**Background**

Pilots who race and practise with first-person-view quadcopters build their own machines and break them often. We want to sell them a racing quadcopter frame as a kit, with its camera and flight controller. The buyer adds motors, propellers, speed controller, battery and radio gear.

**Goals**

- 5-inch class, 230 mm from motor to motor across the diagonal. Propellers measure up to 132 mm.
- Quick in roll, steady in pitch: motors further apart fore and aft than sideways.
- At least 15 mm between any propeller tips, and 25 mm between the rear pair, where the video antenna trails.
- Camera tilt adjustable from level to at least 45° up.
- A broken arm can be changed at the track without removing the flight controller.
- 125 g or less with camera and flight controller.
- No higher than 50 mm, without battery and antennas.

**Constraints**

- Motors: size 2306, M3 holes on 16 and 19 mm circles, 12 N thrust each.
- Electronics: M3 stack on a 30.5 mm square. Leave 12 mm of height above the flight controller's mounts for fixing the speed controller.
- Camera: 21.8 mm wide, two M2 holes per side, 7 mm apart.
- Receiver antenna tubes: 3 to 3.2 mm.
- Battery: 3 or 4 lithium cells (14.8 V), 0.19 kg, strapped on, in 10 g manoeuvres.
- An arm should take a 100 N side blow at the motor.
- A wire that chafes on the frame's broad surfaces must not short.
- 1,000 a year. Works cost below €45 without camera and flight controller.
- The maker is a small machining and moulding shop. Its routers cannot take carbon or glass laminate, and its printers cannot run flexible plastics.

## Design

## What the frame has to carry

Three loads matter.

- Thrust: 12 N up at each motor.
- Battery: 0.19 kg × 9.81 × 10 = 19 N on its seat.
- Crash: 100 N sideways at a motor, 115 mm from the middle.

The frame must also come apart quickly, because arms will break.

## Where the four motors stand

| Arm angle from the cross axis | Fore-and-aft spacing | Sideways spacing | Rear tip gap | Result |
|---|---|---|---|---|
| All at 45° | 163 mm | 163 mm | 31 mm | no longer than wide |
| All at 49.5° | 175 mm | 149 mm | 17 mm | antenna gap too small |
| Front 49.5°, rear 45° | 169 mm | 149 and 163 mm | 31 mm | chosen |

The front tips clear each other by 149.4 − 132 = 17 mm. The price is two arm shapes instead of one.

## Separate arms, battery on top

A one-piece cross saves screws, but one broken arm scraps it. I use four arms clamped between a bottom plate and a clamp plate. Each arm is flat and the same from both faces, so turning it over makes the other hand. The cost aim decides this: two arm programs instead of four.

A battery underneath would take every landing, so it goes on a top plate. Its strap goes round that plate alone. Led down between the arm roots, it would press on the flight controller.

The layers from the ground are 2 mm plate, 6 mm arms, 2 mm plate, 30 mm standoffs, 2 mm top plate and 1.5 mm pad: 43.5 mm in all.

## An arm that insulates

| Arm material | Four arms | Result |
|---|---|---|
| Aluminium, 6 mm | 32 cm³ × 2.7 = 86 g | breaks the mass limit |
| Aluminium, 3 mm | 43 g | a little stiffer than phenolic, but conducts, and stays bent after a crash |
| Polycarbonate, 6 mm | 38 g | bends about three times as far as phenolic |
| Phenolic laminate, 6 mm | 45 g | chosen: insulates, and the router cuts it |

The shank is about 12 mm wide where it leaves the plates and 7.4 mm at the neck. Under thrust, the weakest section is at the outer screw hole: 12 × 83.5 / (10.1 × 6² / 6) = 17 MPa, even if the plates take none of it. The tip bends about 12 × 77³ / (3 × 7,000 × 162) = 1.6 mm.

The motor pad has three radial slots, 3.2 mm wide, which take M3 screws on both circles.

## Stopping the arm from swinging

Two M3 screws hold each root, one into a standoff and one from the electronics stack. They stand only 10 mm apart. Alone, a 100 N side blow would put 100 × 83.5 / 10 = 835 N on the inner one, and their clearance would let the motor move 1.8 mm each way.

So the left and right roots meet on the centre line, and each has a half-round notch on a shared steel key. The key is 22 to 23 mm from the outer screw. Its load is 100 × 83.5 / 22 = 380 N, and the play at the motor falls to 0.6 mm.

The key is pressed into the bottom plate and slides in the clamp plate. Its body is 5.7 mm long, shorter than the arms are thick, so the plates close on the arms.

## Flush screws in 2 mm plates

The underside lands on the ground and the battery lies on the top plate, so both have countersunk screws. A countersink takes 1.6 mm of the 2 mm, and the cone limits the torque. At 0.6 N·m an M3 screw pulls about 0.6 / (0.2 × 0.003) = 1,000 N, which puts 50 MPa on the seat. The top screws get 0.4 N·m.

## Camera and stack between the plates

The stack screws are M3 × 30. They run up through press nuts in the clamp plate, so they stand firm without the boards. The flight controller sits on silicone grommets, and 15 mm of screw stays free above them. Its sockets open sideways to keep that space clear.

The camera hangs between two soft cheeks, 21.8 mm apart, each on a sleeve round a front standoff. The upper M2 screw is the pivot. The lower one follows a 50° arc slot. The camera body stays ahead of the top plate's front edge at every tilt.

There is no motor on the tilt; friction holds it. A 12 g camera with its mass about 6 mm off the pivot needs 0.012 × 98 × 0.006 = 0.007 N·m at 10 g. I expect the squeezed cheeks to hold about 0.05 N·m.

The three-core camera lead leaves the board's front edge and arches across the nose, with slack for the tilt. It carries 5 V at 0.15 A, from a 1 A supply on the board.

## Pieces and how they are made

| Piece | Material | Process | What it asks of the shape |
|---|---|---|---|
| Arms | phenolic laminate, 6 mm | routed | flat, chamfered from both faces |
| Bottom, clamp and top plates | phenolic laminate, 2 mm | routed | flat, rounded inside corners |
| Root key | stainless 303 | turned | plain shoulders |
| Standoff | 7075-T6 | turned, tapped, anodised | round |
| Camera mounts, antenna holders | TPU | injection moulded | 1° draft |
| Battery pad | CR rubber | die-cut | one flat outline |
| Flight controller | FR4 | assembled circuit board | parts on top only |

The soft fittings must stretch over the standoffs. The shop cannot print flexible plastic, so they are moulded. Their 5.8 mm bores grip 6 mm standoffs without fasteners.

Screws, press nuts, grommets, plugs and the camera are bought.

## Building it, and changing an arm

1. Press the keys into the bottom plate and put the outer screws up through it.
2. Lay on the arms, then the clamp plate with its nuts.
3. Run on the standoffs, then drive the stack screws up from below.
4. Push the flight controller down the stack screws, and the soft fittings over the standoffs.
5. Plug in the lead, fit the camera and set its tilt.
6. Screw on the top plate and stick on the pad.

To change an arm, take off the builder's nut at that corner, remove the arm's two screws from below and slacken the others half a turn. The arm slides out sideways. The flight controller stays in.

## Check against the brief

| Target | Verdict |
|---|---|
| 230 mm diagonal | met: motors at 115 mm radius |
| Longer than wide | met: 169 mm against 163 mm at the widest |
| Tip gaps 15 and 25 mm | met: 17 and 31 mm |
| Tilt to 45° | met: 0 to 50°; grip to be tested |
| Arm change | met by layout |
| 125 g | met: about 110 g |
| 50 mm high | met: 45 mm, at the lens with full tilt |
| Motor, stack and camera fits | met: slots for radii of 8 and 9.5 mm, at three of the motor's four holes; stack holes on 30.5 mm; cheeks 21.8 mm apart, with camera screws 7 mm apart |
| 12 mm above the mounts | met: 15 mm |
| Antenna tubes 3 to 3.2 mm | met: 2.8 mm soft bore; grip to be tested |
| 12 N thrust | met: 17 MPa in the arm, about double at the hole's edge, against some 100 MPa for phenolic in bending |
| 19 N battery load | met: about 30 MPa in the top plate beside its window, (19 × 46 / 4) / (11 × 2² / 6), against the same 100 MPa |
| 3 or 4 cells | to be tested on the first boards |
| 100 N side blow | to be tested: 100 × 50 / (8.2² × 6 / 6) = 74 MPa in the shank against about 100 MPa, a thin margin; if it breaks, the shank must be wider |
| No short on broad surfaces | met: phenolic insulates; screws and other small metal parts still conduct |
| €45, at 1,000 a year | not costed: routing, moulds and hardware must be priced at that volume before release; served by reversible arms, flat sheet parts and bought hardware |

The weak spots are my trade-offs:

- Phenolic is the main one. A hard crash will break an arm.
- With a 37 g motor and propeller, an arm rings near 70 Hz, so the flight controller's filters need setting with care. If they can't master it in flight, the arms must be stiffer.
- The level lens stands about 9 mm ahead of the cheeks, unguarded. To guard it, the cheeks must reach further forward.
- Each motor is held by three screws.

design.py (build123d, millimetres) builds the pieces and their assembly, and ends with product, the parts list, where each made piece names the folder of its shop programs. Its other words: bodies: what moves as one, the first standing still; joins: how the copies of a body hold; joints: a tree, each at 0 in the pose drawn; holds_by: the pair that keeps a setting, or hand, or load; stops: copies that meet at the end of a range; cables: drawn only; order: each copy with the way it comes from, and how far; show: about six seconds of the product at work; part_of: the larger machine; carries: the load of its use; yearly: how many are made in a year; spec: the ratings, loads, sizes and flows of such a product; tools: tool points with their payload.

FILE: design.py
"""5-inch FPV racing frame, 230 mm hybrid X, with its camera and flight controller. It looks toward -y; left is +x."""

import math

from build123d import *


# Layout
MOTOR_RADIUS = 115
POST_RADIUS = 31.5
FRONT_ANGLE = 49.5  # of the arms, from the cross axis
REAR_ANGLE = 45
STACK_PITCH = 30.5  # standard 30.5 x 30.5 M3 flight stack

# Layers
PLATE_T = 2
ARM_T = 6
POST_LENGTH = 30
PAD_T = 1.5
ARM_Z = PLATE_T
CLAMP_Z = ARM_Z + ARM_T
DECK_Z = CLAMP_Z + PLATE_T
TOP_Z = DECK_Z + POST_LENGTH
PAD_Z = TOP_Z + PLATE_T

# Fasteners: DIN 7991 M3 countersunk and ISO 7045 M2, all fully threaded, with a nylon locking patch; PEM KF2-M3 broaching nuts
# The seats in the 2 mm plates limit the torque: over the patch's own, 0.6 N m on the arm and stack screws and 0.4 N m on the top screws.
M3, M3_PITCH = 3, 0.5
M2, M2_PITCH = 2, 0.4
SCREW_HOLE = 3.2
LEAD_IN = 0.3  # at the mouths of bores
HEAD_D, HEAD_RIM, HEAD_KEY, HEAD_KEY_DEPTH = 6, 0.2, 2, 1.2
HEAD_HEIGHT = HEAD_RIM + (HEAD_D - M3) / 2
COUNTERSINK_D = HEAD_D + 2 * HEAD_RIM
TOP_SCREW_LENGTH = 8
ARM_SCREW_LENGTH = 16
STACK_SCREW_LENGTH = 30
CAMERA_SCREW_LENGTH = 6
PAN_D, PAN_T = 4, 1.6
NUT_HOLE, NUT_SHANK, NUT_FLANGE_D, NUT_FLANGE_T = 4.2, 1.5, 5.56, 1.5
NUT_KNURL_D = 4.28  # its teeth, 4.68 across, cut their own flutes; drawn plain
STACK_PATCH = (DECK_Z - NUT_SHANK - 2 * M3_PITCH, DECK_Z + NUT_FLANGE_T + 2 * M3_PITCH)  # from the top of the head, so that it lies in the nut

# An outline is a ring of corner circles, anticlockwise: (x, y, corner radius, radius of the edge to the next corner).
# A negative radius is hollow, and an edge of radius 0 is straight.

# Arm: x runs from the middle of the frame to the motor, +y is the side of the long horn
ARM_CHAMFER = 0.5
ARM_BLADE = [
    (88, -23.5, -20, 0),  # neck, outer side
    (107.2, -7.6, 3.5, -20),  # lobe round the inboard slot
    (125.3, -10.3, 1.6, -44),  # short horn
    (128.4, 13.9, 1.7, -120),  # long horn
    (96, 28.8, -25, -520),  # neck, inner side
]
ARM_FLANK_R = 480
ROOT_GAP = 20  # between the front and the rear roots
ROOT_PLAY = 0.1  # between the left and the right roots
ROOT_BUTT, ROOT_CORNER_R, ROOT_LIP_R = 11, 1.2, 0.6  # the face on the centre line, notched for the key
ROOT_CROOK_R, ROOT_CROOK = 2, 11.5  # where the inner flank meets that end
ROOT_HEEL_R, ROOT_HEEL = 2.5, -3.8
SHAFT_HOLE = 7.5
MOTOR_SLOT_W = 3.2  # 2306 motor base: M3 on circles of 16 and 19
MOTOR_SLOT_FROM, MOTOR_SLOT_TO = 8, 9.7
MOTOR_SLOT_ANGLES = (-135, -45, 45)

# Root key: a shouldered pin between the bottom and clamp plates. It locates both, and stops a pair of arms from swinging either way
KEY_NOTCH, KEY_PLAY = 5, 0.05
KEY_HOLE, KEY_PRESS = 4, 0.03  # in the bottom plate, reamed H7
KEY_SLIP_HOLE = 4.1  # in the clamp plate, which slides on the keys
KEY_BODY = ARM_T - 0.3  # shorter than the thinnest sheet that the arms are cut from
KEY_D, KEY_SPIGOT_D, KEY_SPIGOT = KEY_NOTCH - KEY_PLAY, KEY_HOLE + KEY_PRESS, PLATE_T - 0.1
KEY_Y = (ROOT_GAP + ROOT_BUTT) / 2

# Bottom and clamp plates: corners of the four lobes, along and across their arm
PLATE_CHAMFER = 0.3
LOBE_R, LOBE_END_R = 2, 30
FRONT_LOBE_TIP, FRONT_LOBE_HEEL = (39.3, 3.7), (34.2, -3)
REAR_LOBE_TIP, REAR_LOBE_HEEL = (38.5, 3.4), (33.5, -3.4)
FRONT_BAY_R, WAIST_R, REAR_BAY_R = 30, 29, 34
BOTTOM_WINDOW = [(4, -5.5, 1.5, 0), (10.5, 0, 1.5, 0), (4, 5.5, 1.5, 0)]
CLAMP_WINDOW, CLAMP_WINDOW_R = (18, 16), 4

# Top plate, its left half
EAR_R = 4.2
BROW_R, TAIL_FLANK_R = 27, 22
TOP_WAIST = [(32, -6, -15, 0), (27, 6.5, -10, 0)]
TAIL = [
    (5.8, 50.2, 1.5, 0),  # shoulder
    (7.2, 53.3, -1.2, 0),  # notch for a cable tie
    (5.2, 56.2, 1.5, 0),  # prong
    (0, 48.5, -3.6, 0),  # fork for the video antenna
]
TIE_HOLE, TIE_HOLE_AT = 2.2, (5, 42)
BAT_WINDOW = [(13, -16, 1.2, -24), (10.3, 2.3, 1.2, 18), (5.3, -6.7, -1, 6.5)]
BAT_BROW_R = 36
REAR_WINDOW = [(7.5, 14.3, 4, 25), (16, 20.5, 1.4, -34), (5, 32.7, 1.9, 0)]

# Battery pad, its left half
PAD_INSET = 0.4
PAD_BROW_R = 28
PAD_OUTLINE = [
    (14.8, -22.2, 0.6, -8),  # round the front screw
    (20.6, -18.2, 0.6, 0),
    (31.5, -5.5, -15, 0),  # waist
    (26.5, 6.5, -10, 0),
    (20.3, 15.8, 0.6, -6),  # round the rear screw
    (17.8, 18, 0.6, -26),
    (7.5, 14.3, -4.5, 0),  # round the rear window
    (0, 30, 2.2, 0),  # tail
]

# Standoff
POST_D, POST_WAIST_D = 6, 4.6
POST_END, POST_TAPER, POST_CHAMFER = 7, 2, 0.3
POST_THREAD, POST_DRILL_DEPTH = 7.5, 9.5

# Camera: 21.8 mm mini size, two M2 holes a side, M12 x 0.5 lens; z is its line of sight, from those holes
CAMERA_W, CAMERA_CORNER_R = 21.8, 1.5
PIVOT_Y, PIVOT_Z = -36.3, 26.3
TILT, TILT_MOST = 40, 50  # above level: as set, and at the end of the slot
CAMERA_HOLE_PITCH = 7  # the upper hole is the pivot, the lower one follows the slot
CAMERA_THREAD, CAMERA_BOSS_D = 4.6, 4.4
CASE_BACK, CASE_FRONT, CASE_CONE, CASE_NOSE = -5.5, -2, 10, 13
CASE_NOSE_D = 17.5
CASE_WAIST_Z, CASE_WAIST_W, CASE_WAIST_R = 4, 18.8, 4
CASE_WALL, COVER_T = 1.2, 3
COVER_SCREW_D, COVER_SCREW_PITCH, COVER_SCREW_LENGTH, COVER_HEAD_D, COVER_HEAD_T = 1.6, 0.35, 5, 3.2, 1.3
COVER_SCREW_AT, COVER_HOLE, COVER_POST_D, COVER_THREAD = 7.5, 1.8, 4.8, 2.8
SENSOR_BOARD_W, SENSOR_BOARD_T, SENSOR_W, SENSOR_T = 19, 1, 8, 1.2
LENS_THREAD_D, LENS_PITCH, LENS_FOOT = 12, 0.5, 1
LENS_HEAD_D, LENS_HEAD_Z, LENS_FRONT, LENS_CHAMFER = 19, 16.3, 19.6, 0.4
LENS_STEPS = [(13, 2), (9, 2.7), (6.5, 3.4)]  # baffles behind the glass: diameter, depth
LENS_BORE = 3.5
GLASS_D, GLASS_T, GLASS_CROWN = 16.6, 1, 1.2
RING_D, RING_T, RING_RIBS, RING_FLUTE_D = 18.4, 3, 36, 0.8

# Soft fittings: moulded in TPU 95A, which the shop can't print, so with draft and without layer lines
DRAFT = 1
SLEEVE_BORE = POST_D - 0.2  # stretched over its standoff by hand

# Camera mount: from the foot of its standoff
SLEEVE_D = 9
SLEEVE_LENGTH = POST_LENGTH - 0.3  # so that the top plate seats on the standoff
CHEEK_T, CHEEK_CHAMFER, CHEEK_LEAD_IN = 3.8, 0.8, 0.6
CHEEK_HEEL_Y, CHEEK_HEEL_R, CHEEK_THROAT_Y, CHEEK_THROAT_R = -3.5, 1, -7.7, 3
CHEEK_PROFILE = [(5, 2.4, 2, 0), (5, 25.5, 2, 0), (-3.5, 21.5, 6, 0), (-18, 9.3, 6, 0), (-16, 6.3, 6.5, 0)]
PIVOT_HOLE, PIVOT_SPOT_D, PIVOT_SPOT_DEPTH = 2.3, 4.5, 1.8

# Antenna holder: from the top of its standoff
COLLAR_D, COLLAR_H = 9.6, 9.6
HOLDER_W, HOLDER_T, HOLDER_LENGTH, HOLDER_CORNER_R = 5.6, 5.6, 8, 1.2
HOLDER_AT, HOLDER_RAKE = (6, 0.3, -6), 45
ANTENNA_BORE, ANTENNA_MOUTH, ANTENNA_DEPTH, COAX_BORE = 2.8, 3.5, 5.5, 2  # stretches over a 3 mm or 1/8 inch antenna tube

# Flight controller
BOARD_W = 38
BOARD_T, BOARD_HOLE = 1.2, 4
BOARD_CORNER_R = (BOARD_W - STACK_PITCH) / 2
GROMMET_D, GROMMET_FLANGE = 6.5, 1.2  # stock grommet 4 x 2.5 for a 1 mm panel; the board spreads its flanges
GROMMET_BORE, GROMMET_GROOVE = 2.5, 1  # the board's hole presses it into the M3 thread
GROMMET_Z = DECK_Z + NUT_FLANGE_T + GROMMET_FLANGE + GROMMET_GROOVE / 2  # its middle, and the board's
BOARD_Z = GROMMET_Z - BOARD_T / 2

# Camera lead: JST SH, 3 ways at 1.0 mm, 6.3 long when mated. It leaves the board's front edge, and keeps the screws above free for the speed controller
WIRE_D, WIRE_PITCH = 0.8, 1
SOCKET_W, SOCKET_T, SOCKET_H, SOCKET_FLOOR = 5, 2.9, 4.25, 1.3
PLUG_W, PLUG_T, PLUG_H, PLUG_HEAD_T, PLUG_KEY, PLUG_GRIP = 4, 1.8, 5, 2.8, 0.4, 0.02
BOARD_SOCKET_AT = (-6, -14)  # its back
CAMERA_SOCKET_AT = (5, 5)
LEAD_BEND_R, LEAD_CROWN_Z = 2.6, 25  # the slack loop


def on_arm(angle, along, across=0):
    """A point of the rear left quarter, given along and across an arm at that angle."""
    a = math.radians(angle)
    return along * math.cos(a) - across * math.sin(a), along * math.sin(a) + across * math.cos(a)


def ahead(point):
    """The same point in the front left quarter."""
    return point[0], -point[1]


def both_sides(*points):
    return [(side * x, y) for x, y in points for side in (1, -1)]


FRONT_POST, REAR_POST = ahead(on_arm(FRONT_ANGLE, POST_RADIUS)), on_arm(REAR_ANGLE, POST_RADIUS)
POSTS = both_sides(FRONT_POST, REAR_POST)
MOTORS = both_sides(ahead(on_arm(FRONT_ANGLE, MOTOR_RADIUS)), on_arm(REAR_ANGLE, MOTOR_RADIUS))
STACK_CORNER = (STACK_PITCH / 2, STACK_PITCH / 2)
STACK = both_sides(ahead(STACK_CORNER), STACK_CORNER)
KEYS = [(0, -KEY_Y), (0, KEY_Y)]
SENSOR_BOARD_Z = CASE_BACK - SENSOR_BOARD_T
CHEEK_INNER = CAMERA_W / 2 - FRONT_POST[0]
CHEEK_OUTER = CHEEK_INNER + CHEEK_T
HOLDER_MOUTH = Plane(Location(HOLDER_AT, (HOLDER_RAKE - 90, 0, 0))).offset(HOLDER_LENGTH / 2)
MOUNT_PIVOT = (PIVOT_Y - FRONT_POST[1], PIVOT_Z - DECK_Z)
COVER_SCREWS = [(-COVER_SCREW_AT, COVER_SCREW_AT), (COVER_SCREW_AT, -COVER_SCREW_AT)]
CAMERA_HOLES = both_sides((1, CAMERA_HOLE_PITCH / 2), (1, -CAMERA_HOLE_PITCH / 2))  # side, height


def symmetric(half, across):
    """The whole ring of corners from its left half; across is the radius of the edge that closes it in front."""
    edges = [across, *(row[3] for row in half[:-1])]
    other = [(-x, y, r, edge) for (x, y, r, _), edge in zip(half, edges)][::-1]
    return (half[:-1] if half[-1][0] == 0 else half) + other


def tangent_edge(first, second):
    """Start, middle and end of the edge that touches two corner circles."""
    a, b, ra, rb, radius = Vector(first[:2]), Vector(second[:2]), first[2], second[2], first[3]
    span, way = (b - a).length, (b - a).normalized()
    left = Vector(-way.Y, way.X)
    if radius == 0:
        lean = (ra - rb) / span
        out = way * lean - left * math.sqrt(1 - lean**2)
        return a + out * ra, None, b + out * rb
    foot = (span**2 + (radius - ra) ** 2 - (radius - rb) ** 2) / (2 * span)
    centre = a + way * foot + left * math.copysign(math.sqrt((radius - ra) ** 2 - foot**2), radius)
    start, end = a + (a - centre) * (ra / (radius - ra)), b + (b - centre) * (rb / (radius - rb))
    return start, centre + ((start + end) / 2 - centre).normalized() * abs(radius), end


def outline(corners, grow=0):
    """A sketch of tangent lines and arcs round the corner circles."""
    corners = [(x, y, r + grow, edge and edge + grow) for x, y, r, edge in corners]
    edges = [tangent_edge(a, b) for a, b in zip(corners, corners[1:] + corners[:1])]
    with BuildSketch() as sketch:
        with BuildLine():
            for (x, y, r, _), before, (start, middle, end) in zip(corners, edges[-1:] + edges, edges):
                chord = (start - before[2]).normalized()
                ThreePointArc(before[2], Vector(x, y) + Vector(chord.Y, -chord.X) * r, start)
                if middle is None:
                    Line(start, end)
                else:
                    ThreePointArc(start, middle, end)
        make_face()
    return sketch.sketch


def lead_in(d):
    """Chamfers the mouth of a bore at each current location; the bore runs toward -z."""
    Cone(d / 2, d / 2 + LEAD_IN, LEAD_IN, align=(Align.CENTER, Align.CENTER, Align.MAX), mode=Mode.SUBTRACT)


def arm_root_holes(angle):
    """The standoff's screw and the stack's screw, along and across the arm."""
    return [(POST_RADIUS, 0), on_arm(-angle, *STACK_CORNER)]


def arm(angle):
    """One arm; turned over, it serves the other side. Its notch sits on the key, beside its twin's; with the plates slackened it slides out sideways."""
    a, near, far = math.radians(angle), ROOT_GAP / 2, ROOT_GAP / 2 + ROOT_BUTT
    corner_x, lip_x = ROOT_PLAY / 2 + ROOT_CORNER_R, ROOT_PLAY / 2 + ROOT_LIP_R
    lip_y = math.sqrt((KEY_NOTCH / 2 + ROOT_LIP_R) ** 2 - lip_x**2)
    root = [
        ((far + ROOT_CROOK_R - ROOT_CROOK * math.cos(a)) / math.sin(a), ROOT_CROOK, -ROOT_CROOK_R, 0),
        (*on_arm(-angle, corner_x, far - ROOT_CORNER_R), ROOT_CORNER_R, 0),
        (*on_arm(-angle, lip_x, KEY_Y + lip_y), ROOT_LIP_R, -KEY_NOTCH / 2),
        (*on_arm(-angle, lip_x, KEY_Y - lip_y), ROOT_LIP_R, 0),
        (*on_arm(-angle, corner_x, near + ROOT_CORNER_R), ROOT_CORNER_R, 0),
        ((near + ROOT_HEEL_R - ROOT_HEEL * math.cos(a)) / math.sin(a), ROOT_HEEL, ROOT_HEEL_R, -ARM_FLANK_R),
    ]
    with BuildPart() as part:
        extrude(outline(root + ARM_BLADE), ARM_T)
        chamfer(part.edges().filter_by(Plane.XY), ARM_CHAMFER)
        with BuildSketch():
            with Locations(*arm_root_holes(angle)):
                Circle(SCREW_HOLE / 2)
            with Locations((MOTOR_RADIUS, 0)):
                Circle(SHAFT_HOLE / 2)
                with Locations(*[Rot(Z=turn) * Pos((MOTOR_SLOT_FROM + MOTOR_SLOT_TO) / 2, 0) for turn in MOTOR_SLOT_ANGLES]):
                    SlotCenterToCenter(MOTOR_SLOT_TO - MOTOR_SLOT_FROM, MOTOR_SLOT_W)
        extrude(amount=ARM_T, mode=Mode.SUBTRACT)
        with Locations(*arm_root_holes(angle)), Locations(Pos(Z=ARM_T), Rot(X=180)):
            lead_in(SCREW_HOLE)
    return part.part


def make_front_arm():
    return arm(FRONT_ANGLE)


def make_rear_arm():
    return arm(REAR_ANGLE)


def make_root_key():
    """Pressed into the bottom plate, either way up. Its upper shoulder keeps it captive and stays clear of the clamp plate, which closes on the arms alone."""
    with BuildPart() as part:
        Cylinder(KEY_SPIGOT_D / 2, KEY_BODY + 2 * KEY_SPIGOT)
        chamfer(part.edges().filter_by(GeomType.CIRCLE), LEAD_IN)
        Cylinder(KEY_D / 2, KEY_BODY)
    return part.part


def centre_outline():
    """The X that the bottom plate and the clamp plate share."""
    half = [
        (*ahead(on_arm(FRONT_ANGLE, *FRONT_LOBE_TIP)), LOBE_R, -LOBE_END_R),
        (*ahead(on_arm(FRONT_ANGLE, *FRONT_LOBE_HEEL)), LOBE_R, -WAIST_R),
        (*on_arm(REAR_ANGLE, *REAR_LOBE_HEEL), LOBE_R, -LOBE_END_R),
        (*on_arm(REAR_ANGLE, *REAR_LOBE_TIP), LOBE_R, -REAR_BAY_R),
    ]
    return outline(symmetric(half, -FRONT_BAY_R))


def make_bottom_plate():
    """Drawn with its countersunk face up; it is fitted face down."""
    with BuildPart() as part:
        extrude(centre_outline(), PLATE_T)
        window = extrude(outline(BOTTOM_WINDOW), PLATE_T, mode=Mode.SUBTRACT)
        mirror(window, Plane.YZ, mode=Mode.SUBTRACT)
        chamfer(part.edges().group_by(Axis.Z)[-1], PLATE_CHAMFER)
        with Locations(*[(x, y, PLATE_T) for x, y in POSTS + STACK]):
            CounterSinkHole(SCREW_HOLE / 2, COUNTERSINK_D / 2, counter_sink_angle=90)
        with Locations(*KEYS):  # the key has the lead-in
            Hole(KEY_HOLE / 2)
    return part.part


def make_clamp_plate():
    with BuildPart() as part:
        extrude(centre_outline(), PLATE_T)
        with BuildSketch():
            RectangleRounded(*CLAMP_WINDOW, CLAMP_WINDOW_R)
        extrude(amount=PLATE_T, mode=Mode.SUBTRACT)
        chamfer(part.edges().group_by(Axis.Z)[-1], PLATE_CHAMFER)
        with Locations(*POSTS):
            Hole(SCREW_HOLE / 2)
        with Locations(*STACK):  # left sharp for the knurl to bite; the nut has the lead-in
            Hole(NUT_HOLE / 2)
        with Locations(*KEYS):
            Hole(KEY_SLIP_HOLE / 2)
    return part.part


def make_top_plate():
    half = [(*FRONT_POST, EAR_R, 0), *TOP_WAIST, (*REAR_POST, EAR_R, -TAIL_FLANK_R), *TAIL]
    with BuildPart() as part:
        extrude(outline(symmetric(half, -BROW_R)), PLATE_T)
        extrude(outline(symmetric(BAT_WINDOW, -BAT_BROW_R)), PLATE_T, mode=Mode.SUBTRACT)
        window = extrude(outline(REAR_WINDOW), PLATE_T, mode=Mode.SUBTRACT)
        mirror(window, Plane.YZ, mode=Mode.SUBTRACT)
        chamfer(part.edges().group_by(Axis.Z)[-1], PLATE_CHAMFER)
        with Locations(*[(x, y, PLATE_T) for x, y in POSTS]):
            CounterSinkHole(SCREW_HOLE / 2, COUNTERSINK_D / 2, counter_sink_angle=90)
        with Locations(*both_sides(TIE_HOLE_AT)):
            Hole(TIE_HOLE / 2)
    return part.part


def make_battery_pad():
    with BuildPart() as part:
        extrude(outline(symmetric(PAD_OUTLINE, -PAD_BROW_R)), PAD_T)
        extrude(outline(symmetric(BAT_WINDOW, -BAT_BROW_R), PAD_INSET), PAD_T, mode=Mode.SUBTRACT)
    return part.part


def make_standoff():
    """Waisted, and tapped M3 at both ends."""
    end, waist = POST_D / 2, POST_WAIST_D / 2
    half = [(0, 0), (end - POST_CHAMFER, 0), (end, POST_CHAMFER), (end, POST_END), (waist, POST_END + POST_TAPER)]
    with BuildPart() as part:
        with BuildSketch(Plane.XZ):
            Polygon(*half, *[(r, POST_LENGTH - z) for r, z in half[::-1]], align=None)
        revolve()
        with Locations(Plane.XY.offset(POST_LENGTH), Plane.YX):
            Hole(M3 / 2, POST_THREAD)
            Hole((M3 - M3_PITCH) / 2, POST_DRILL_DEPTH)
    return part.part


def tilt_slot(width):
    """The arc that the camera's lower screw follows about the pivot, seen from the left."""
    with BuildSketch() as sketch:
        with BuildLine(mode=Mode.PRIVATE):
            arc = CenterArc(MOUNT_PIVOT, CAMERA_HOLE_PITCH, -90 - TILT_MOST, TILT_MOST)
        SlotArc(arc, width)
    return sketch.sketch


def mount_plan():
    """The sleeve, the web and the cheek, seen from above."""
    reach = -POST_LENGTH
    return outline([
        (0, 0, SLEEVE_D / 2, 0),
        (CHEEK_INNER + CHEEK_HEEL_R, CHEEK_HEEL_Y, CHEEK_HEEL_R, 0),
        (CHEEK_INNER + CHEEK_HEEL_R, reach, CHEEK_HEEL_R, 0),
        (CHEEK_OUTER - CHEEK_HEEL_R, reach, CHEEK_HEEL_R, 0),
        (CHEEK_OUTER + CHEEK_THROAT_R, CHEEK_THROAT_Y, -CHEEK_THROAT_R, 0),
    ])


def make_left_camera_mount():
    """A sleeve on the standoff, a web, and a cheek. The sleeve turns by hand, so the camera's screws draw the cheek flat against its case."""
    inner_face, outer_face = Plane.YZ.offset(CHEEK_INNER), Plane.YZ.offset(CHEEK_OUTER)
    with BuildPart() as part:
        extrude(Plane.YZ * outline(CHEEK_PROFILE), CHEEK_INNER, taper=DRAFT)
        chamfer(part.edges().group_by(Axis.X)[0], CHEEK_LEAD_IN)
        extrude(mount_plan(), SLEEVE_LENGTH, mode=Mode.INTERSECT)
        with BuildPart(mode=Mode.SUBTRACT):  # the outer chamfer, ahead of the web
            with Locations((CHEEK_INNER, CHEEK_THROAT_Y, 0)):
                Box(CHEEK_T, POST_LENGTH, POST_LENGTH, align=(Align.MIN, Align.MAX, Align.MIN))
            extrude(inner_face * outline(CHEEK_PROFILE, CHEEK_T - CHEEK_CHAMFER), CHEEK_T, taper=45, mode=Mode.SUBTRACT)
        Cylinder(SLEEVE_D / 2, SLEEVE_LENGTH, align=(Align.CENTER, Align.CENTER, Align.MIN))
        Hole(SLEEVE_BORE / 2)
        with Locations(Rot(X=180)):
            lead_in(SLEEVE_BORE)
        with Locations(outer_face * Pos(*MOUNT_PIVOT)):
            CounterBoreHole(PIVOT_HOLE / 2, PIVOT_SPOT_D / 2, PIVOT_SPOT_DEPTH, CHEEK_T)
        extrude(outer_face * tilt_slot(PIVOT_HOLE), -CHEEK_T, mode=Mode.SUBTRACT)
        extrude(outer_face * tilt_slot(PIVOT_SPOT_D), -PIVOT_SPOT_DEPTH, mode=Mode.SUBTRACT)
    return part.part


def make_right_camera_mount():
    with BuildPart() as part:
        mirror(make_left_camera_mount(), Plane.YZ)
    return part.part


def antenna_holder_body():
    """A collar under the top plate, with a raked block that blends into it."""
    with BuildPart() as part:
        with BuildSketch(Plane.YZ):
            with Locations(HOLDER_AT[1:]):
                Rectangle(HOLDER_LENGTH, HOLDER_T, rotation=HOLDER_RAKE)
        extrude(amount=HOLDER_AT[0] + HOLDER_W / 2, taper=DRAFT)
        fillet(part.edges().group_by(Axis.X)[-1].sort_by(SortBy.LENGTH)[-2:], HOLDER_CORNER_R)
        split(bisect_by=Plane.XY.offset(-COLLAR_H))
        Cylinder(COLLAR_D / 2, COLLAR_H, align=(Align.CENTER, Align.CENTER, Align.MAX))
        Hole(SLEEVE_BORE / 2)
        with Locations(Location((0, 0, -COLLAR_H), (180, 0, 0))):
            lead_in(SLEEVE_BORE)
    return part.part


def make_left_antenna_holder():
    """Its socket rakes the receiver's antenna tube up and back; the tube stops on its floor, and the coax passes through."""
    with BuildPart() as part:
        add(antenna_holder_body())
        with Locations(HOLDER_MOUTH):
            CounterSinkHole(ANTENNA_BORE / 2, ANTENNA_MOUTH / 2, ANTENNA_DEPTH, 90)
            Hole(COAX_BORE / 2)
    return part.part


def make_right_antenna_holder():
    with BuildPart() as part:
        mirror(make_left_antenna_holder(), Plane.YZ)
    return part.part


def make_flight_controller():
    with BuildPart() as part:
        with BuildSketch():
            RectangleRounded(BOARD_W, BOARD_W, BOARD_CORNER_R)
            with Locations(*STACK):
                Circle(BOARD_HOLE / 2, mode=Mode.SUBTRACT)
        extrude(amount=BOARD_T)
    return part.part


def make_grommet():
    with BuildPart() as part:
        with Locations(*[(0, 0, side * (GROMMET_GROOVE + GROMMET_FLANGE) / 2) for side in (1, -1)]):
            Cylinder(GROMMET_D / 2, GROMMET_FLANGE)
        fillet(part.edges().filter_by(GeomType.CIRCLE), 0.4 * GROMMET_FLANGE)
        Cylinder(BOARD_HOLE / 2, GROMMET_GROOVE)
        Hole(GROMMET_BORE / 2)
        fillet(part.edges(Select.LAST).filter_by(GeomType.CIRCLE), 0.2 * GROMMET_FLANGE)
    return part.part


def countersunk_screw(length):
    """DIN 7991 M3; z = 0 is the top of the head."""
    tip = M3_PITCH * 0.6
    with BuildPart() as part:
        with BuildSketch(Plane.XZ):
            Polygon((0, 0), (0, -length), (M3 / 2 - tip, -length), (M3 / 2, tip - length), (M3 / 2, -HEAD_HEIGHT), (HEAD_D / 2, -HEAD_RIM), (HEAD_D / 2, 0), align=None)
        revolve()
        with BuildSketch():
            RegularPolygon(HEAD_KEY / 2, 6, major_radius=False)
        extrude(amount=-HEAD_KEY_DEPTH, mode=Mode.SUBTRACT)
    return part.part


def make_top_screw():
    return countersunk_screw(TOP_SCREW_LENGTH)


def make_arm_screw():
    return countersunk_screw(ARM_SCREW_LENGTH)


def make_stack_screw():
    return countersunk_screw(STACK_SCREW_LENGTH)


def pan_screw(d, length, head_d, head_t):
    """ISO 7045; z = 0 is the underside of the head."""
    with BuildPart() as part:
        Cylinder(head_d / 2, head_t, align=(Align.CENTER, Align.CENTER, Align.MIN))
        fillet(part.edges().sort_by(Axis.Z)[-1], head_t / 2)
        Cylinder(d / 2, length, align=(Align.CENTER, Align.CENTER, Align.MAX))
        with BuildSketch(Plane.XY.offset(head_t)):
            Rectangle(d, d / 4)
            Rectangle(d / 4, d)
        extrude(amount=-head_t / 2, mode=Mode.SUBTRACT)
    return part.part


def make_camera_screw():
    return pan_screw(M2, CAMERA_SCREW_LENGTH, PAN_D, PAN_T)


def make_cover_screw():
    return pan_screw(COVER_SCREW_D, COVER_SCREW_LENGTH, COVER_HEAD_D, COVER_HEAD_T)


def make_press_nut():
    with BuildPart() as part:
        Cylinder(NUT_FLANGE_D / 2, NUT_FLANGE_T, align=(Align.CENTER, Align.CENTER, Align.MIN))
        Cylinder(NUT_KNURL_D / 2, NUT_SHANK, align=(Align.CENTER, Align.CENTER, Align.MAX))
        chamfer(part.edges().sort_by(Axis.Z)[0], PLATE_CHAMFER)
        Hole(M3 / 2)
    return part.part


def make_camera_case():
    """A square body that sweeps in to the round lens holder."""
    with BuildPart() as part:
        with BuildSketch(Plane.XY.offset(CASE_FRONT)):
            RectangleRounded(CAMERA_W, CAMERA_W, CAMERA_CORNER_R)
        extrude(amount=CASE_BACK - CASE_FRONT)
        for z, width, corner in ((CASE_FRONT, CAMERA_W, CAMERA_CORNER_R), (CASE_WAIST_Z, CASE_WAIST_W, CASE_WAIST_R), (CASE_CONE, CASE_NOSE_D - 0.2, CASE_NOSE_D / 2 - 0.3)):
            with BuildSketch(Plane.XY.offset(z)):
                RectangleRounded(width, width, corner)
        loft()
        with BuildSketch(Plane.XY.offset(CASE_CONE)):
            Circle(CASE_NOSE_D / 2)
        extrude(amount=CASE_NOSE - CASE_CONE)
        with BuildSketch(Plane.YZ):
            SlotCenterToCenter(CAMERA_HOLE_PITCH, CAMERA_BOSS_D)
        extrude(amount=CAMERA_W / 2, both=True)
        Hole(LENS_THREAD_D / 2)
        with Locations(*[Location((side * CAMERA_W / 2, y, 0), (0, side * 90, 0)) for side, y in CAMERA_HOLES]):
            Hole(M2 / 2, CAMERA_THREAD)
        with Locations(*[(x, y, CASE_BACK) for x, y in COVER_SCREWS]):
            Hole(COVER_SCREW_D / 2, COVER_THREAD)
    return part.part


def make_camera_cover():
    with BuildPart() as part:
        with BuildSketch(Plane.XY.offset(CASE_BACK)):
            RectangleRounded(CAMERA_W, CAMERA_W, CAMERA_CORNER_R)
        extrude(amount=-COVER_T)
        chamfer(part.edges().group_by(Axis.Z)[0], CASE_WALL / 2)
        with BuildSketch(Plane.XY.offset(CASE_BACK)):
            RectangleRounded(CAMERA_W - 2 * CASE_WALL, CAMERA_W - 2 * CASE_WALL, CAMERA_CORNER_R / 2)
        extrude(amount=CASE_WALL - COVER_T, mode=Mode.SUBTRACT)
        with BuildSketch(Plane.XY.offset(CASE_BACK)):
            with Locations(CAMERA_SOCKET_AT):
                Rectangle(SOCKET_W + PLUG_KEY, SOCKET_T + PLUG_KEY)
        extrude(amount=-COVER_T, mode=Mode.SUBTRACT)
        with BuildSketch(Plane.XY.offset(SENSOR_BOARD_Z)):
            with Locations(*COVER_SCREWS):
                Circle(COVER_POST_D / 2)
        extrude(amount=SENSOR_BOARD_T - COVER_T)
        with Locations(*COVER_SCREWS):
            Hole(COVER_HOLE / 2)
    return part.part


def make_sensor_board():
    with BuildPart() as part:
        with BuildSketch(Plane.XY.offset(SENSOR_BOARD_Z)):
            RectangleRounded(SENSOR_BOARD_W, SENSOR_BOARD_W, CAMERA_CORNER_R)
            with Locations(*COVER_SCREWS):
                Circle(COVER_HOLE / 2, mode=Mode.SUBTRACT)
        extrude(amount=SENSOR_BOARD_T)
        with BuildSketch(Plane.XY.offset(CASE_BACK)):
            Rectangle(SENSOR_W, SENSOR_W)
        extrude(amount=SENSOR_T)
    return part.part


def make_lens_barrel():
    with BuildPart() as part:
        with BuildSketch(Plane.XY.offset(LENS_HEAD_Z)):
            Circle(LENS_HEAD_D / 2)
        extrude(amount=LENS_FRONT - LENS_HEAD_Z)
        chamfer(part.edges().filter_by(GeomType.CIRCLE), LENS_CHAMFER)
        with BuildSketch(Plane.XY.offset(LENS_FOOT)):
            Circle(LENS_THREAD_D / 2)
        extrude(amount=LENS_HEAD_Z - LENS_FOOT)
        with Locations((0, 0, LENS_FRONT)):
            CounterBoreHole(LENS_BORE / 2, GLASS_D / 2, GLASS_T + LENS_CHAMFER)
            for diameter, depth in LENS_STEPS:
                Hole(diameter / 2, depth)
    return part.part


def make_lens_glass():
    rim = LENS_FRONT - LENS_CHAMFER
    crown_r = (GLASS_D**2 / 4 + GLASS_CROWN**2) / (2 * GLASS_CROWN)
    with BuildPart() as part:
        with BuildSketch(Plane.XZ):
            with BuildLine():
                Polyline((0, rim + GLASS_CROWN), (0, rim - GLASS_T), (GLASS_D / 2, rim - GLASS_T), (GLASS_D / 2, rim))
                RadiusArc((0, rim + GLASS_CROWN), (GLASS_D / 2, rim), crown_r)
            make_face()
        revolve()
    return part.part


def make_lock_ring():
    with BuildPart() as part:
        with BuildSketch(Plane.XY.offset(CASE_NOSE)):
            Circle(RING_D / 2)
            Circle(LENS_THREAD_D / 2, mode=Mode.SUBTRACT)
            with PolarLocations(RING_D / 2, RING_RIBS):
                Circle(RING_FLUTE_D / 2, mode=Mode.SUBTRACT)
        extrude(amount=RING_T)
    return part.part


def plug_section(grip=0):
    """The plug's body with the rib that keys it."""
    with BuildSketch() as sketch:
        Rectangle(PLUG_W + 2 * grip, PLUG_T + 2 * grip)
        with Locations((0, PLUG_T / 2)):
            Rectangle(WIRE_PITCH, PLUG_KEY)
    return sketch.sketch


def make_socket():
    with BuildPart() as part:
        Box(SOCKET_W, SOCKET_T, SOCKET_H, align=(Align.CENTER, Align.CENTER, Align.MIN))
        extrude(Pos(Z=SOCKET_FLOOR) * plug_section(), SOCKET_H, mode=Mode.SUBTRACT)
    return part.part


def make_plug():
    with BuildPart() as part:
        extrude(Pos(Z=SOCKET_FLOOR) * plug_section(PLUG_GRIP), PLUG_H)
        chamfer(part.edges().group_by(Axis.Z)[0].filter_by(Axis.Y).sort_by(SortBy.LENGTH)[-2:], LEAD_IN)
        with BuildSketch(Plane.XY.offset(SOCKET_H)):
            Rectangle(PLUG_W + 2 * PLUG_GRIP, PLUG_HEAD_T)
        extrude(amount=SOCKET_FLOOR + PLUG_H - SOCKET_H)
    return part.part


CAMERA_PLACE = Location((0, PIVOT_Y, PIVOT_Z), (90 - TILT, 0, 0)) * Pos(Y=-CAMERA_HOLE_PITCH / 2)
CAMERA_SOCKET_PLACE = CAMERA_PLACE * Location((*CAMERA_SOCKET_AT, SENSOR_BOARD_Z), (180, 0, 0))
BOARD_SOCKET_PLACE = Location((*BOARD_SOCKET_AT, BOARD_Z + BOARD_T + SOCKET_T / 2), (90, 0, 0))
SCREW_SEAT_X = CAMERA_W / 2 + CHEEK_T - PIVOT_SPOT_DEPTH
FACE_DOWN = Rot(Y=180)

if __name__ == "__main__":
    front_arm, rear_arm, standoff, grommet, press_nut = make_front_arm(), make_rear_arm(), make_standoff(), make_grommet(), make_press_nut()
    top_screw, arm_screw, stack_screw, camera_screw = make_top_screw(), make_arm_screw(), make_stack_screw(), make_camera_screw()
    socket, plug, cover_screw, root_key = make_socket(), make_plug(), make_cover_screw(), make_root_key()
    assembly = Compound(children=[
        Location((0, 0, ARM_Z)) * FACE_DOWN * make_bottom_plate(),  # Bottom plate-1
        Location((0, 0, CLAMP_Z), (0, 0, -FRONT_ANGLE)) * Rot(X=180) * front_arm,  # Front arm-1
        Location((0, 0, ARM_Z), (0, 0, 180 + FRONT_ANGLE)) * front_arm,  # Front arm-2
        Location((0, 0, ARM_Z), (0, 0, REAR_ANGLE)) * rear_arm,  # Rear arm-1
        Location((0, 0, CLAMP_Z), (0, 0, 180 - REAR_ANGLE)) * Rot(X=180) * rear_arm,  # Rear arm-2
        *[Location((x, y, ARM_Z + KEY_BODY / 2)) * root_key for x, y in KEYS],  # Root key
        Location((0, 0, CLAMP_Z)) * make_clamp_plate(),  # Clamp plate-1
        *[Location((x, y, DECK_Z)) * press_nut for x, y in STACK],  # Press nut
        *[Location((x, y, 0)) * FACE_DOWN * stack_screw for x, y in STACK],  # Stack screw
        *[Location((x, y, 0)) * FACE_DOWN * arm_screw for x, y in POSTS],  # Arm screw
        *[Location((x, y, DECK_Z)) * standoff for x, y in POSTS],  # Standoff
        *[Location((x, y, GROMMET_Z)) * grommet for x, y in STACK],  # Grommet
        Location((0, 0, BOARD_Z)) * make_flight_controller(),  # Flight controller-1
        BOARD_SOCKET_PLACE * socket,  # Board socket-1
        BOARD_SOCKET_PLACE * plug,  # Plug-1
        Location((*POSTS[0], DECK_Z)) * make_left_camera_mount(),  # Left camera mount-1
        Location((*POSTS[1], DECK_Z)) * make_right_camera_mount(),  # Right camera mount-1
        Location((*POSTS[2], TOP_Z)) * make_left_antenna_holder(),  # Left antenna holder-1
        Location((*POSTS[3], TOP_Z)) * make_right_antenna_holder(),  # Right antenna holder-1
        CAMERA_PLACE * make_camera_case(),  # Camera case-1
        CAMERA_PLACE * make_camera_cover(),  # Camera cover-1
        *[CAMERA_PLACE * Location((x, y, CASE_BACK - COVER_T)) * FACE_DOWN * cover_screw for x, y in COVER_SCREWS],  # Cover screw
        CAMERA_PLACE * make_sensor_board(),  # Sensor board-1
        CAMERA_PLACE * make_lens_barrel(),  # Lens barrel-1
        CAMERA_PLACE * make_lens_glass(),  # Lens glass-1
        CAMERA_PLACE * make_lock_ring(),  # Lock ring-1
        CAMERA_SOCKET_PLACE * socket,  # Camera socket-1
        CAMERA_SOCKET_PLACE * plug,  # Plug-2
        *[CAMERA_PLACE * Location((side * SCREW_SEAT_X, y, 0), (0, side * 90, 0)) * camera_screw for side, y in CAMERA_HOLES],  # Camera screw
        Location((0, 0, TOP_Z)) * make_top_plate(),  # Top plate-1
        *[Location((x, y, PAD_Z)) * top_screw for x, y in POSTS],  # Top screw
        Location((0, 0, PAD_Z)) * make_battery_pad(),  # Battery pad-1
    ])


def copies(name, count=4):
    return [f"{name}-{k + 1}" for k in range(count)]


def thread(male, d, pitch, start, end):
    return {"male": male, "d": d, "pitch": pitch, "from": start, "to": end}


def lens_thread(male, start, end):
    return thread(male, LENS_THREAD_D, LENS_PITCH, [0, 0, start], [0, 0, end])


def bought_screw(length, finish, patch="at the tip"):
    return {"bought": f"DIN 7991 countersunk socket screw M3x{length}, 10.9, fully threaded, with nylon locking patch {patch}", "material": "bolt steel 23MnB4", "finish": finish,
            "threads": [thread(True, M3, M3_PITCH, [0, 0, -HEAD_HEIGHT], [0, 0, -length])]}


def camera_wire(way, colour):
    """One core of the camera lead, from plug to plug over an arch across the nose, which lets the camera tilt."""
    board, camera = (place * Pos(side * way * WIRE_PITCH, 0, SOCKET_FLOOR + PLUG_H) for place, side in ((BOARD_SOCKET_PLACE, 1), (CAMERA_SOCKET_PLACE, -1)))
    rise = board.position + Vector(0, -LEAD_BEND_R, LEAD_BEND_R)
    turn = (camera * Pos(Y=-LEAD_BEND_R)).position
    fall = turn + Vector(0, LEAD_BEND_R, 0)
    top = LEAD_CROWN_Z - way * WIRE_PITCH
    crown = [fall.X - (top - fall.Z), fall.Y, top]
    through = [["frame", list(board.position), [0, -1, 0]], ["frame", list(rise), UP], ["frame", crown, [1, 0, 0]], ["camera", list(fall), DOWN], ["camera", list(camera.position), list(-camera.z_axis.direction)]]
    return {"d": WIRE_D, "finish": f"{colour} rubber", "through": through}


CARBON = {"material": "phenolic laminate", "finish": "#2e2e31 plastic"}
SOFT = {"material": "TPU", "finish": "#232125 plastic"}
CAMERA = "FPV mini camera 21.8 mm, CMOS, M12 lens, 5 V 0.8 W"
CAMERA_PARTS = ["Camera case-1", "Camera cover-1", "Sensor board-1", "Lens barrel-1", "Lens glass-1", "Lock ring-1", "Camera socket-1", *copies("Cover screw", 2)]
ARMS = copies("Front arm", 2) + copies("Rear arm", 2)
SLEEVES = ["Left camera mount-1", "Right camera mount-1", "Left antenna holder-1", "Right antenna holder-1"]
UP, DOWN = [0, 0, 1], [0, 0, -1]
BATTERY_KG, FLIGHT_G = 0.19, 10  # 4-cell 1500 mAh pack, in a full-throttle climb
THRUST = 12  # N, of one 2306 motor
TILT_RANGE = [-TILT, TILT_MOST - TILT]

product = {
    "name": "5-inch FPV racing quadcopter frame, 230 mm, with camera and flight controller",
    "yearly": 1000,
    "part_of": "FPV racing quadcopter",
    "pieces": {
        "Front arm": {"folder": "front_arm", **CARBON},
        "Rear arm": {"folder": "rear_arm", **CARBON},
        "Bottom plate": {"folder": "bottom_plate", **CARBON},
        "Clamp plate": {"folder": "clamp_plate", **CARBON},
        "Top plate": {"folder": "top_plate", **CARBON},
        "Root key": {"folder": "root_key", "material": "stainless steel 303", "finish": "stainless steel"},
        "Battery pad": {"folder": "battery_pad", "material": "rubber CR", "finish": "black rubber"},
        "Standoff": {"folder": "standoff", "material": "aluminium 7075-T6", "finish": "black anodised",
                     "threads": [thread(False, M3, M3_PITCH, [0, 0, 0], [0, 0, POST_THREAD]), thread(False, M3, M3_PITCH, [0, 0, POST_LENGTH], [0, 0, POST_LENGTH - POST_THREAD])]},
        "Left camera mount": {"folder": "left_camera_mount", **SOFT},
        "Right camera mount": {"folder": "right_camera_mount", **SOFT},
        "Left antenna holder": {"folder": "left_antenna_holder", **SOFT},
        "Right antenna holder": {"folder": "right_antenna_holder", **SOFT},
        "Flight controller": {"folder": "flight_controller", "material": "FR4", "finish": "black plastic"},
        "Top screw": bought_screw(TOP_SCREW_LENGTH, "zinc steel"),
        "Arm screw": bought_screw(ARM_SCREW_LENGTH, "blackened steel"),
        "Stack screw": bought_screw(STACK_SCREW_LENGTH, "blackened steel", "from {:g} to {:g} mm below the top of the head".format(*STACK_PATCH)),
        "Camera screw": {"bought": f"pan head screw ISO 7045 M2x{CAMERA_SCREW_LENGTH}, 8.8, with nylon locking patch", "material": "bolt steel 23MnB4", "finish": "blackened steel",
                         "threads": [thread(True, M2, M2_PITCH, [0, 0, 0], [0, 0, -CAMERA_SCREW_LENGTH])]},
        "Press nut": {"bought": "knurled broaching nut PEM KF2-M3, for laminate from 1.5 mm", "material": "free-cutting steel 11SMnPb30", "finish": "zinc steel",
                      "threads": [thread(False, M3, M3_PITCH, [0, 0, NUT_FLANGE_T], [0, 0, -NUT_SHANK])]},
        "Grommet": {"bought": "silicone grommet for a 4 mm hole, 4 x 2.5, 1 mm panel, 40 Shore A", "material": "silicone", "finish": "#d8c48a rubber"},
        "Board socket": {"bought": "JST SH side-entry socket SM03B-SRSS-TB, 3 ways, 1 A", "material": "PA6", "finish": "white plastic", "grams": 0.1},
        "Plug": {"bought": "JST SH plug SHR-03V-S, 3 ways, 1 A, on the camera lead", "material": "PBT-GF30", "finish": "white plastic", "grams": 0.1},
        "Camera case": {"bought": CAMERA, "material": "ABS", "finish": "#ee2a1c paint", "grams": 4,
                        "threads": [thread(False, M2, M2_PITCH, [side * CAMERA_W / 2, y, 0], [side * (CAMERA_W / 2 - CAMERA_THREAD), y, 0]) for side, y in CAMERA_HOLES]
                        + [thread(False, COVER_SCREW_D, COVER_SCREW_PITCH, [x, y, CASE_BACK], [x, y, CASE_BACK + COVER_THREAD]) for x, y in COVER_SCREWS]
                        + [lens_thread(False, CASE_NOSE, CASE_BACK)]},
        "Cover screw": {"bought": CAMERA, "material": "cold-heading steel C10C", "finish": "blackened steel", "grams": 0.1,
                        "threads": [thread(True, COVER_SCREW_D, COVER_SCREW_PITCH, [0, 0, 0], [0, 0, -COVER_SCREW_LENGTH])]},
        "Camera cover": {"bought": CAMERA, "material": "ABS", "finish": "#ee2a1c paint", "grams": 0.8},
        "Sensor board": {"bought": CAMERA, "material": "FR4", "finish": "black plastic", "grams": 1.6},
        "Lens barrel": {"bought": CAMERA, "material": "aluminium 6061-T6", "finish": "black paint", "grams": 4, "threads": [lens_thread(True, LENS_HEAD_Z, LENS_FOOT)]},
        "Lens glass": {"bought": CAMERA, "material": "glass", "finish": "#1d1522 glass", "grams": 1},
        "Lock ring": {"bought": CAMERA, "material": "ABS", "finish": "black plastic", "grams": 0.4, "threads": [lens_thread(False, CASE_NOSE + RING_T, CASE_NOSE)]},
        "Camera socket": {"bought": CAMERA, "material": "PA6", "finish": "white plastic", "grams": 0.1},
    },
    "bodies": {"frame": ["Bottom plate-1"], "camera": CAMERA_PARTS + ["Plug-2"] + copies("Camera screw")},
    "joins": [
        *[[nut, "Clamp plate-1", "press"] for nut in copies("Press nut")],
        *[[key, "Bottom plate-1", "press"] for key in copies("Root key", 2)],
        *[[grommet, "Flight controller-1", "snap"] for grommet in copies("Grommet")],
        *[[grommet, screw, "press"] for grommet, screw in zip(copies("Grommet"), copies("Stack screw"))],
        *[[sleeve, post, "press"] for sleeve, post in zip(SLEEVES, copies("Standoff"))],
        ["Board socket-1", "Flight controller-1", "solder"],
        ["Camera socket-1", "Sensor board-1", "solder"],
        ["Lens glass-1", "Lens barrel-1", "glue"],
        ["Plug-1", "Board socket-1", "press"],  # both plugs hold by their friction lock and contacts
        ["Plug-2", "Camera socket-1", "press"],
        ["Battery pad-1", "Top plate-1", "glue"],  # self-adhesive
    ],
    "joints": [{"name": "tilt", "type": "hinge", "on": "frame", "moves": "camera", "at": [0, PIVOT_Y, PIVOT_Z], "axis": [-1, 0, 0], "range": TILT_RANGE, "holds_by": ["Left camera mount-1", "Camera case-1"]}],
    "stops": [{"joint": "tilt", "at": end, "between": ["Camera screw-3", "Left camera mount-1"]} for end in TILT_RANGE],
    # Battery rail, 14.8 V (3 to 4 cells), 0.7 A: from the pack, by pads J4 or harness socket J2, through a 2 A fuse and past a suppressor, to the converter and the video transmitter's pads J5.
    # 5 V, 1 A: from the TPS54202 to the camera (0.15 A; socket J3, red and black cores) and, by a diode shared with USB, to the receiver's pads J7.
    # 3.3 V, 0.15 A: from the AP2112K to the controller, the MPU-6000 gyro and the display chip.
    # USB, 5 V, on the bench only: socket J1, with a TVS array across its supply and both data lines.
    # Video: yellow core to J3, through the display chip to J5. J2 gives four motor signals and reads the current sensor.
    # The frame comes without motors, speed controller or battery. The builder's spacers, speed controller and nuts go on the free 15 mm of the stack screws, and shut the board in.
    # It has no stop button: the radio disarms, and unplugging isolates.
    "cables": [camera_wire(-1, "red"), camera_wire(0, "black"), camera_wire(1, "yellow")],
    "order": [
        {"put": ["Bottom plate-1"]},
        {"put": copies("Root key", 2), "from": UP, "travel": 5},
        {"put": copies("Arm screw"), "from": DOWN, "travel": 20},  # their flush heads then rest on the bench
        *[{"put": [name], "from": UP, "travel": 20} for name in ARMS],  # over its screw, with its notch on the key
        {"group": "clamp", "steps": [{"put": ["Clamp plate-1"]}, {"put": copies("Press nut"), "from": UP, "travel": 5}]},
        {"put": ["@clamp"], "from": UP, "travel": 10},
        {"put": copies("Standoff"), "from": UP, "travel": 10},
        {"put": copies("Stack screw"), "from": DOWN, "travel": 35},
        {"group": "board", "steps": [{"put": ["Flight controller-1"]}, {"put": ["Board socket-1"], "from": UP, "travel": 5}, {"put": copies("Grommet"), "from": DOWN, "travel": 5}]},
        {"put": ["@board"], "from": UP, "travel": 35},
        {"put": SLEEVES, "from": UP, "travel": 35},
        {"put": ["Plug-1"], "from": [0, -1, 0], "travel": 30},
        {"group": "camera", "steps": [{"put": CAMERA_PARTS}, {"put": ["Plug-2"], "from": list(CAMERA_SOCKET_PLACE.z_axis.direction), "travel": 8}]},
        {"put": ["@camera"], "from": [0, -1, 0], "travel": 40},
        {"put": ["Camera screw-1", "Camera screw-3"], "from": [1, 0, 0], "travel": 15},
        {"put": ["Camera screw-2", "Camera screw-4"], "from": [-1, 0, 0], "travel": 15},
        {"put": ["Top plate-1"], "from": UP, "travel": 10},
        {"put": copies("Top screw"), "from": UP, "travel": 12},
        {"put": ["Battery pad-1"], "from": UP, "travel": 5},
    ],
    "show": [{"move": {"tilt": TILT_RANGE[0]}, "seconds": 2}, {"move": {"tilt": TILT_RANGE[1]}, "seconds": 2.5}, {"move": {"tilt": 0}, "seconds": 1.5}],
    "tools": [{"on": "Battery pad-1", "at": [0, 0, PAD_Z + PAD_T], "payload_kg": BATTERY_KG}],  # no tool: the battery's seat; the pilot's strap goes round the top plate alone, clear of the boards
    "carries": [{"on": ["Battery pad-1"], "newtons": round(BATTERY_KG * 9.81 * FLIGHT_G)}],
    "spec": {
        "grams": 108,
        "volts": 14.8,
        "mates": [["Flight controller-1", f"holes {STACK_PITCH}"]],
        "loads": [{"on": name, "newtons": THRUST, "way": UP, "at": [x, y, CLAMP_Z]} for name, (x, y) in zip(ARMS, MOTORS)],
    },
}
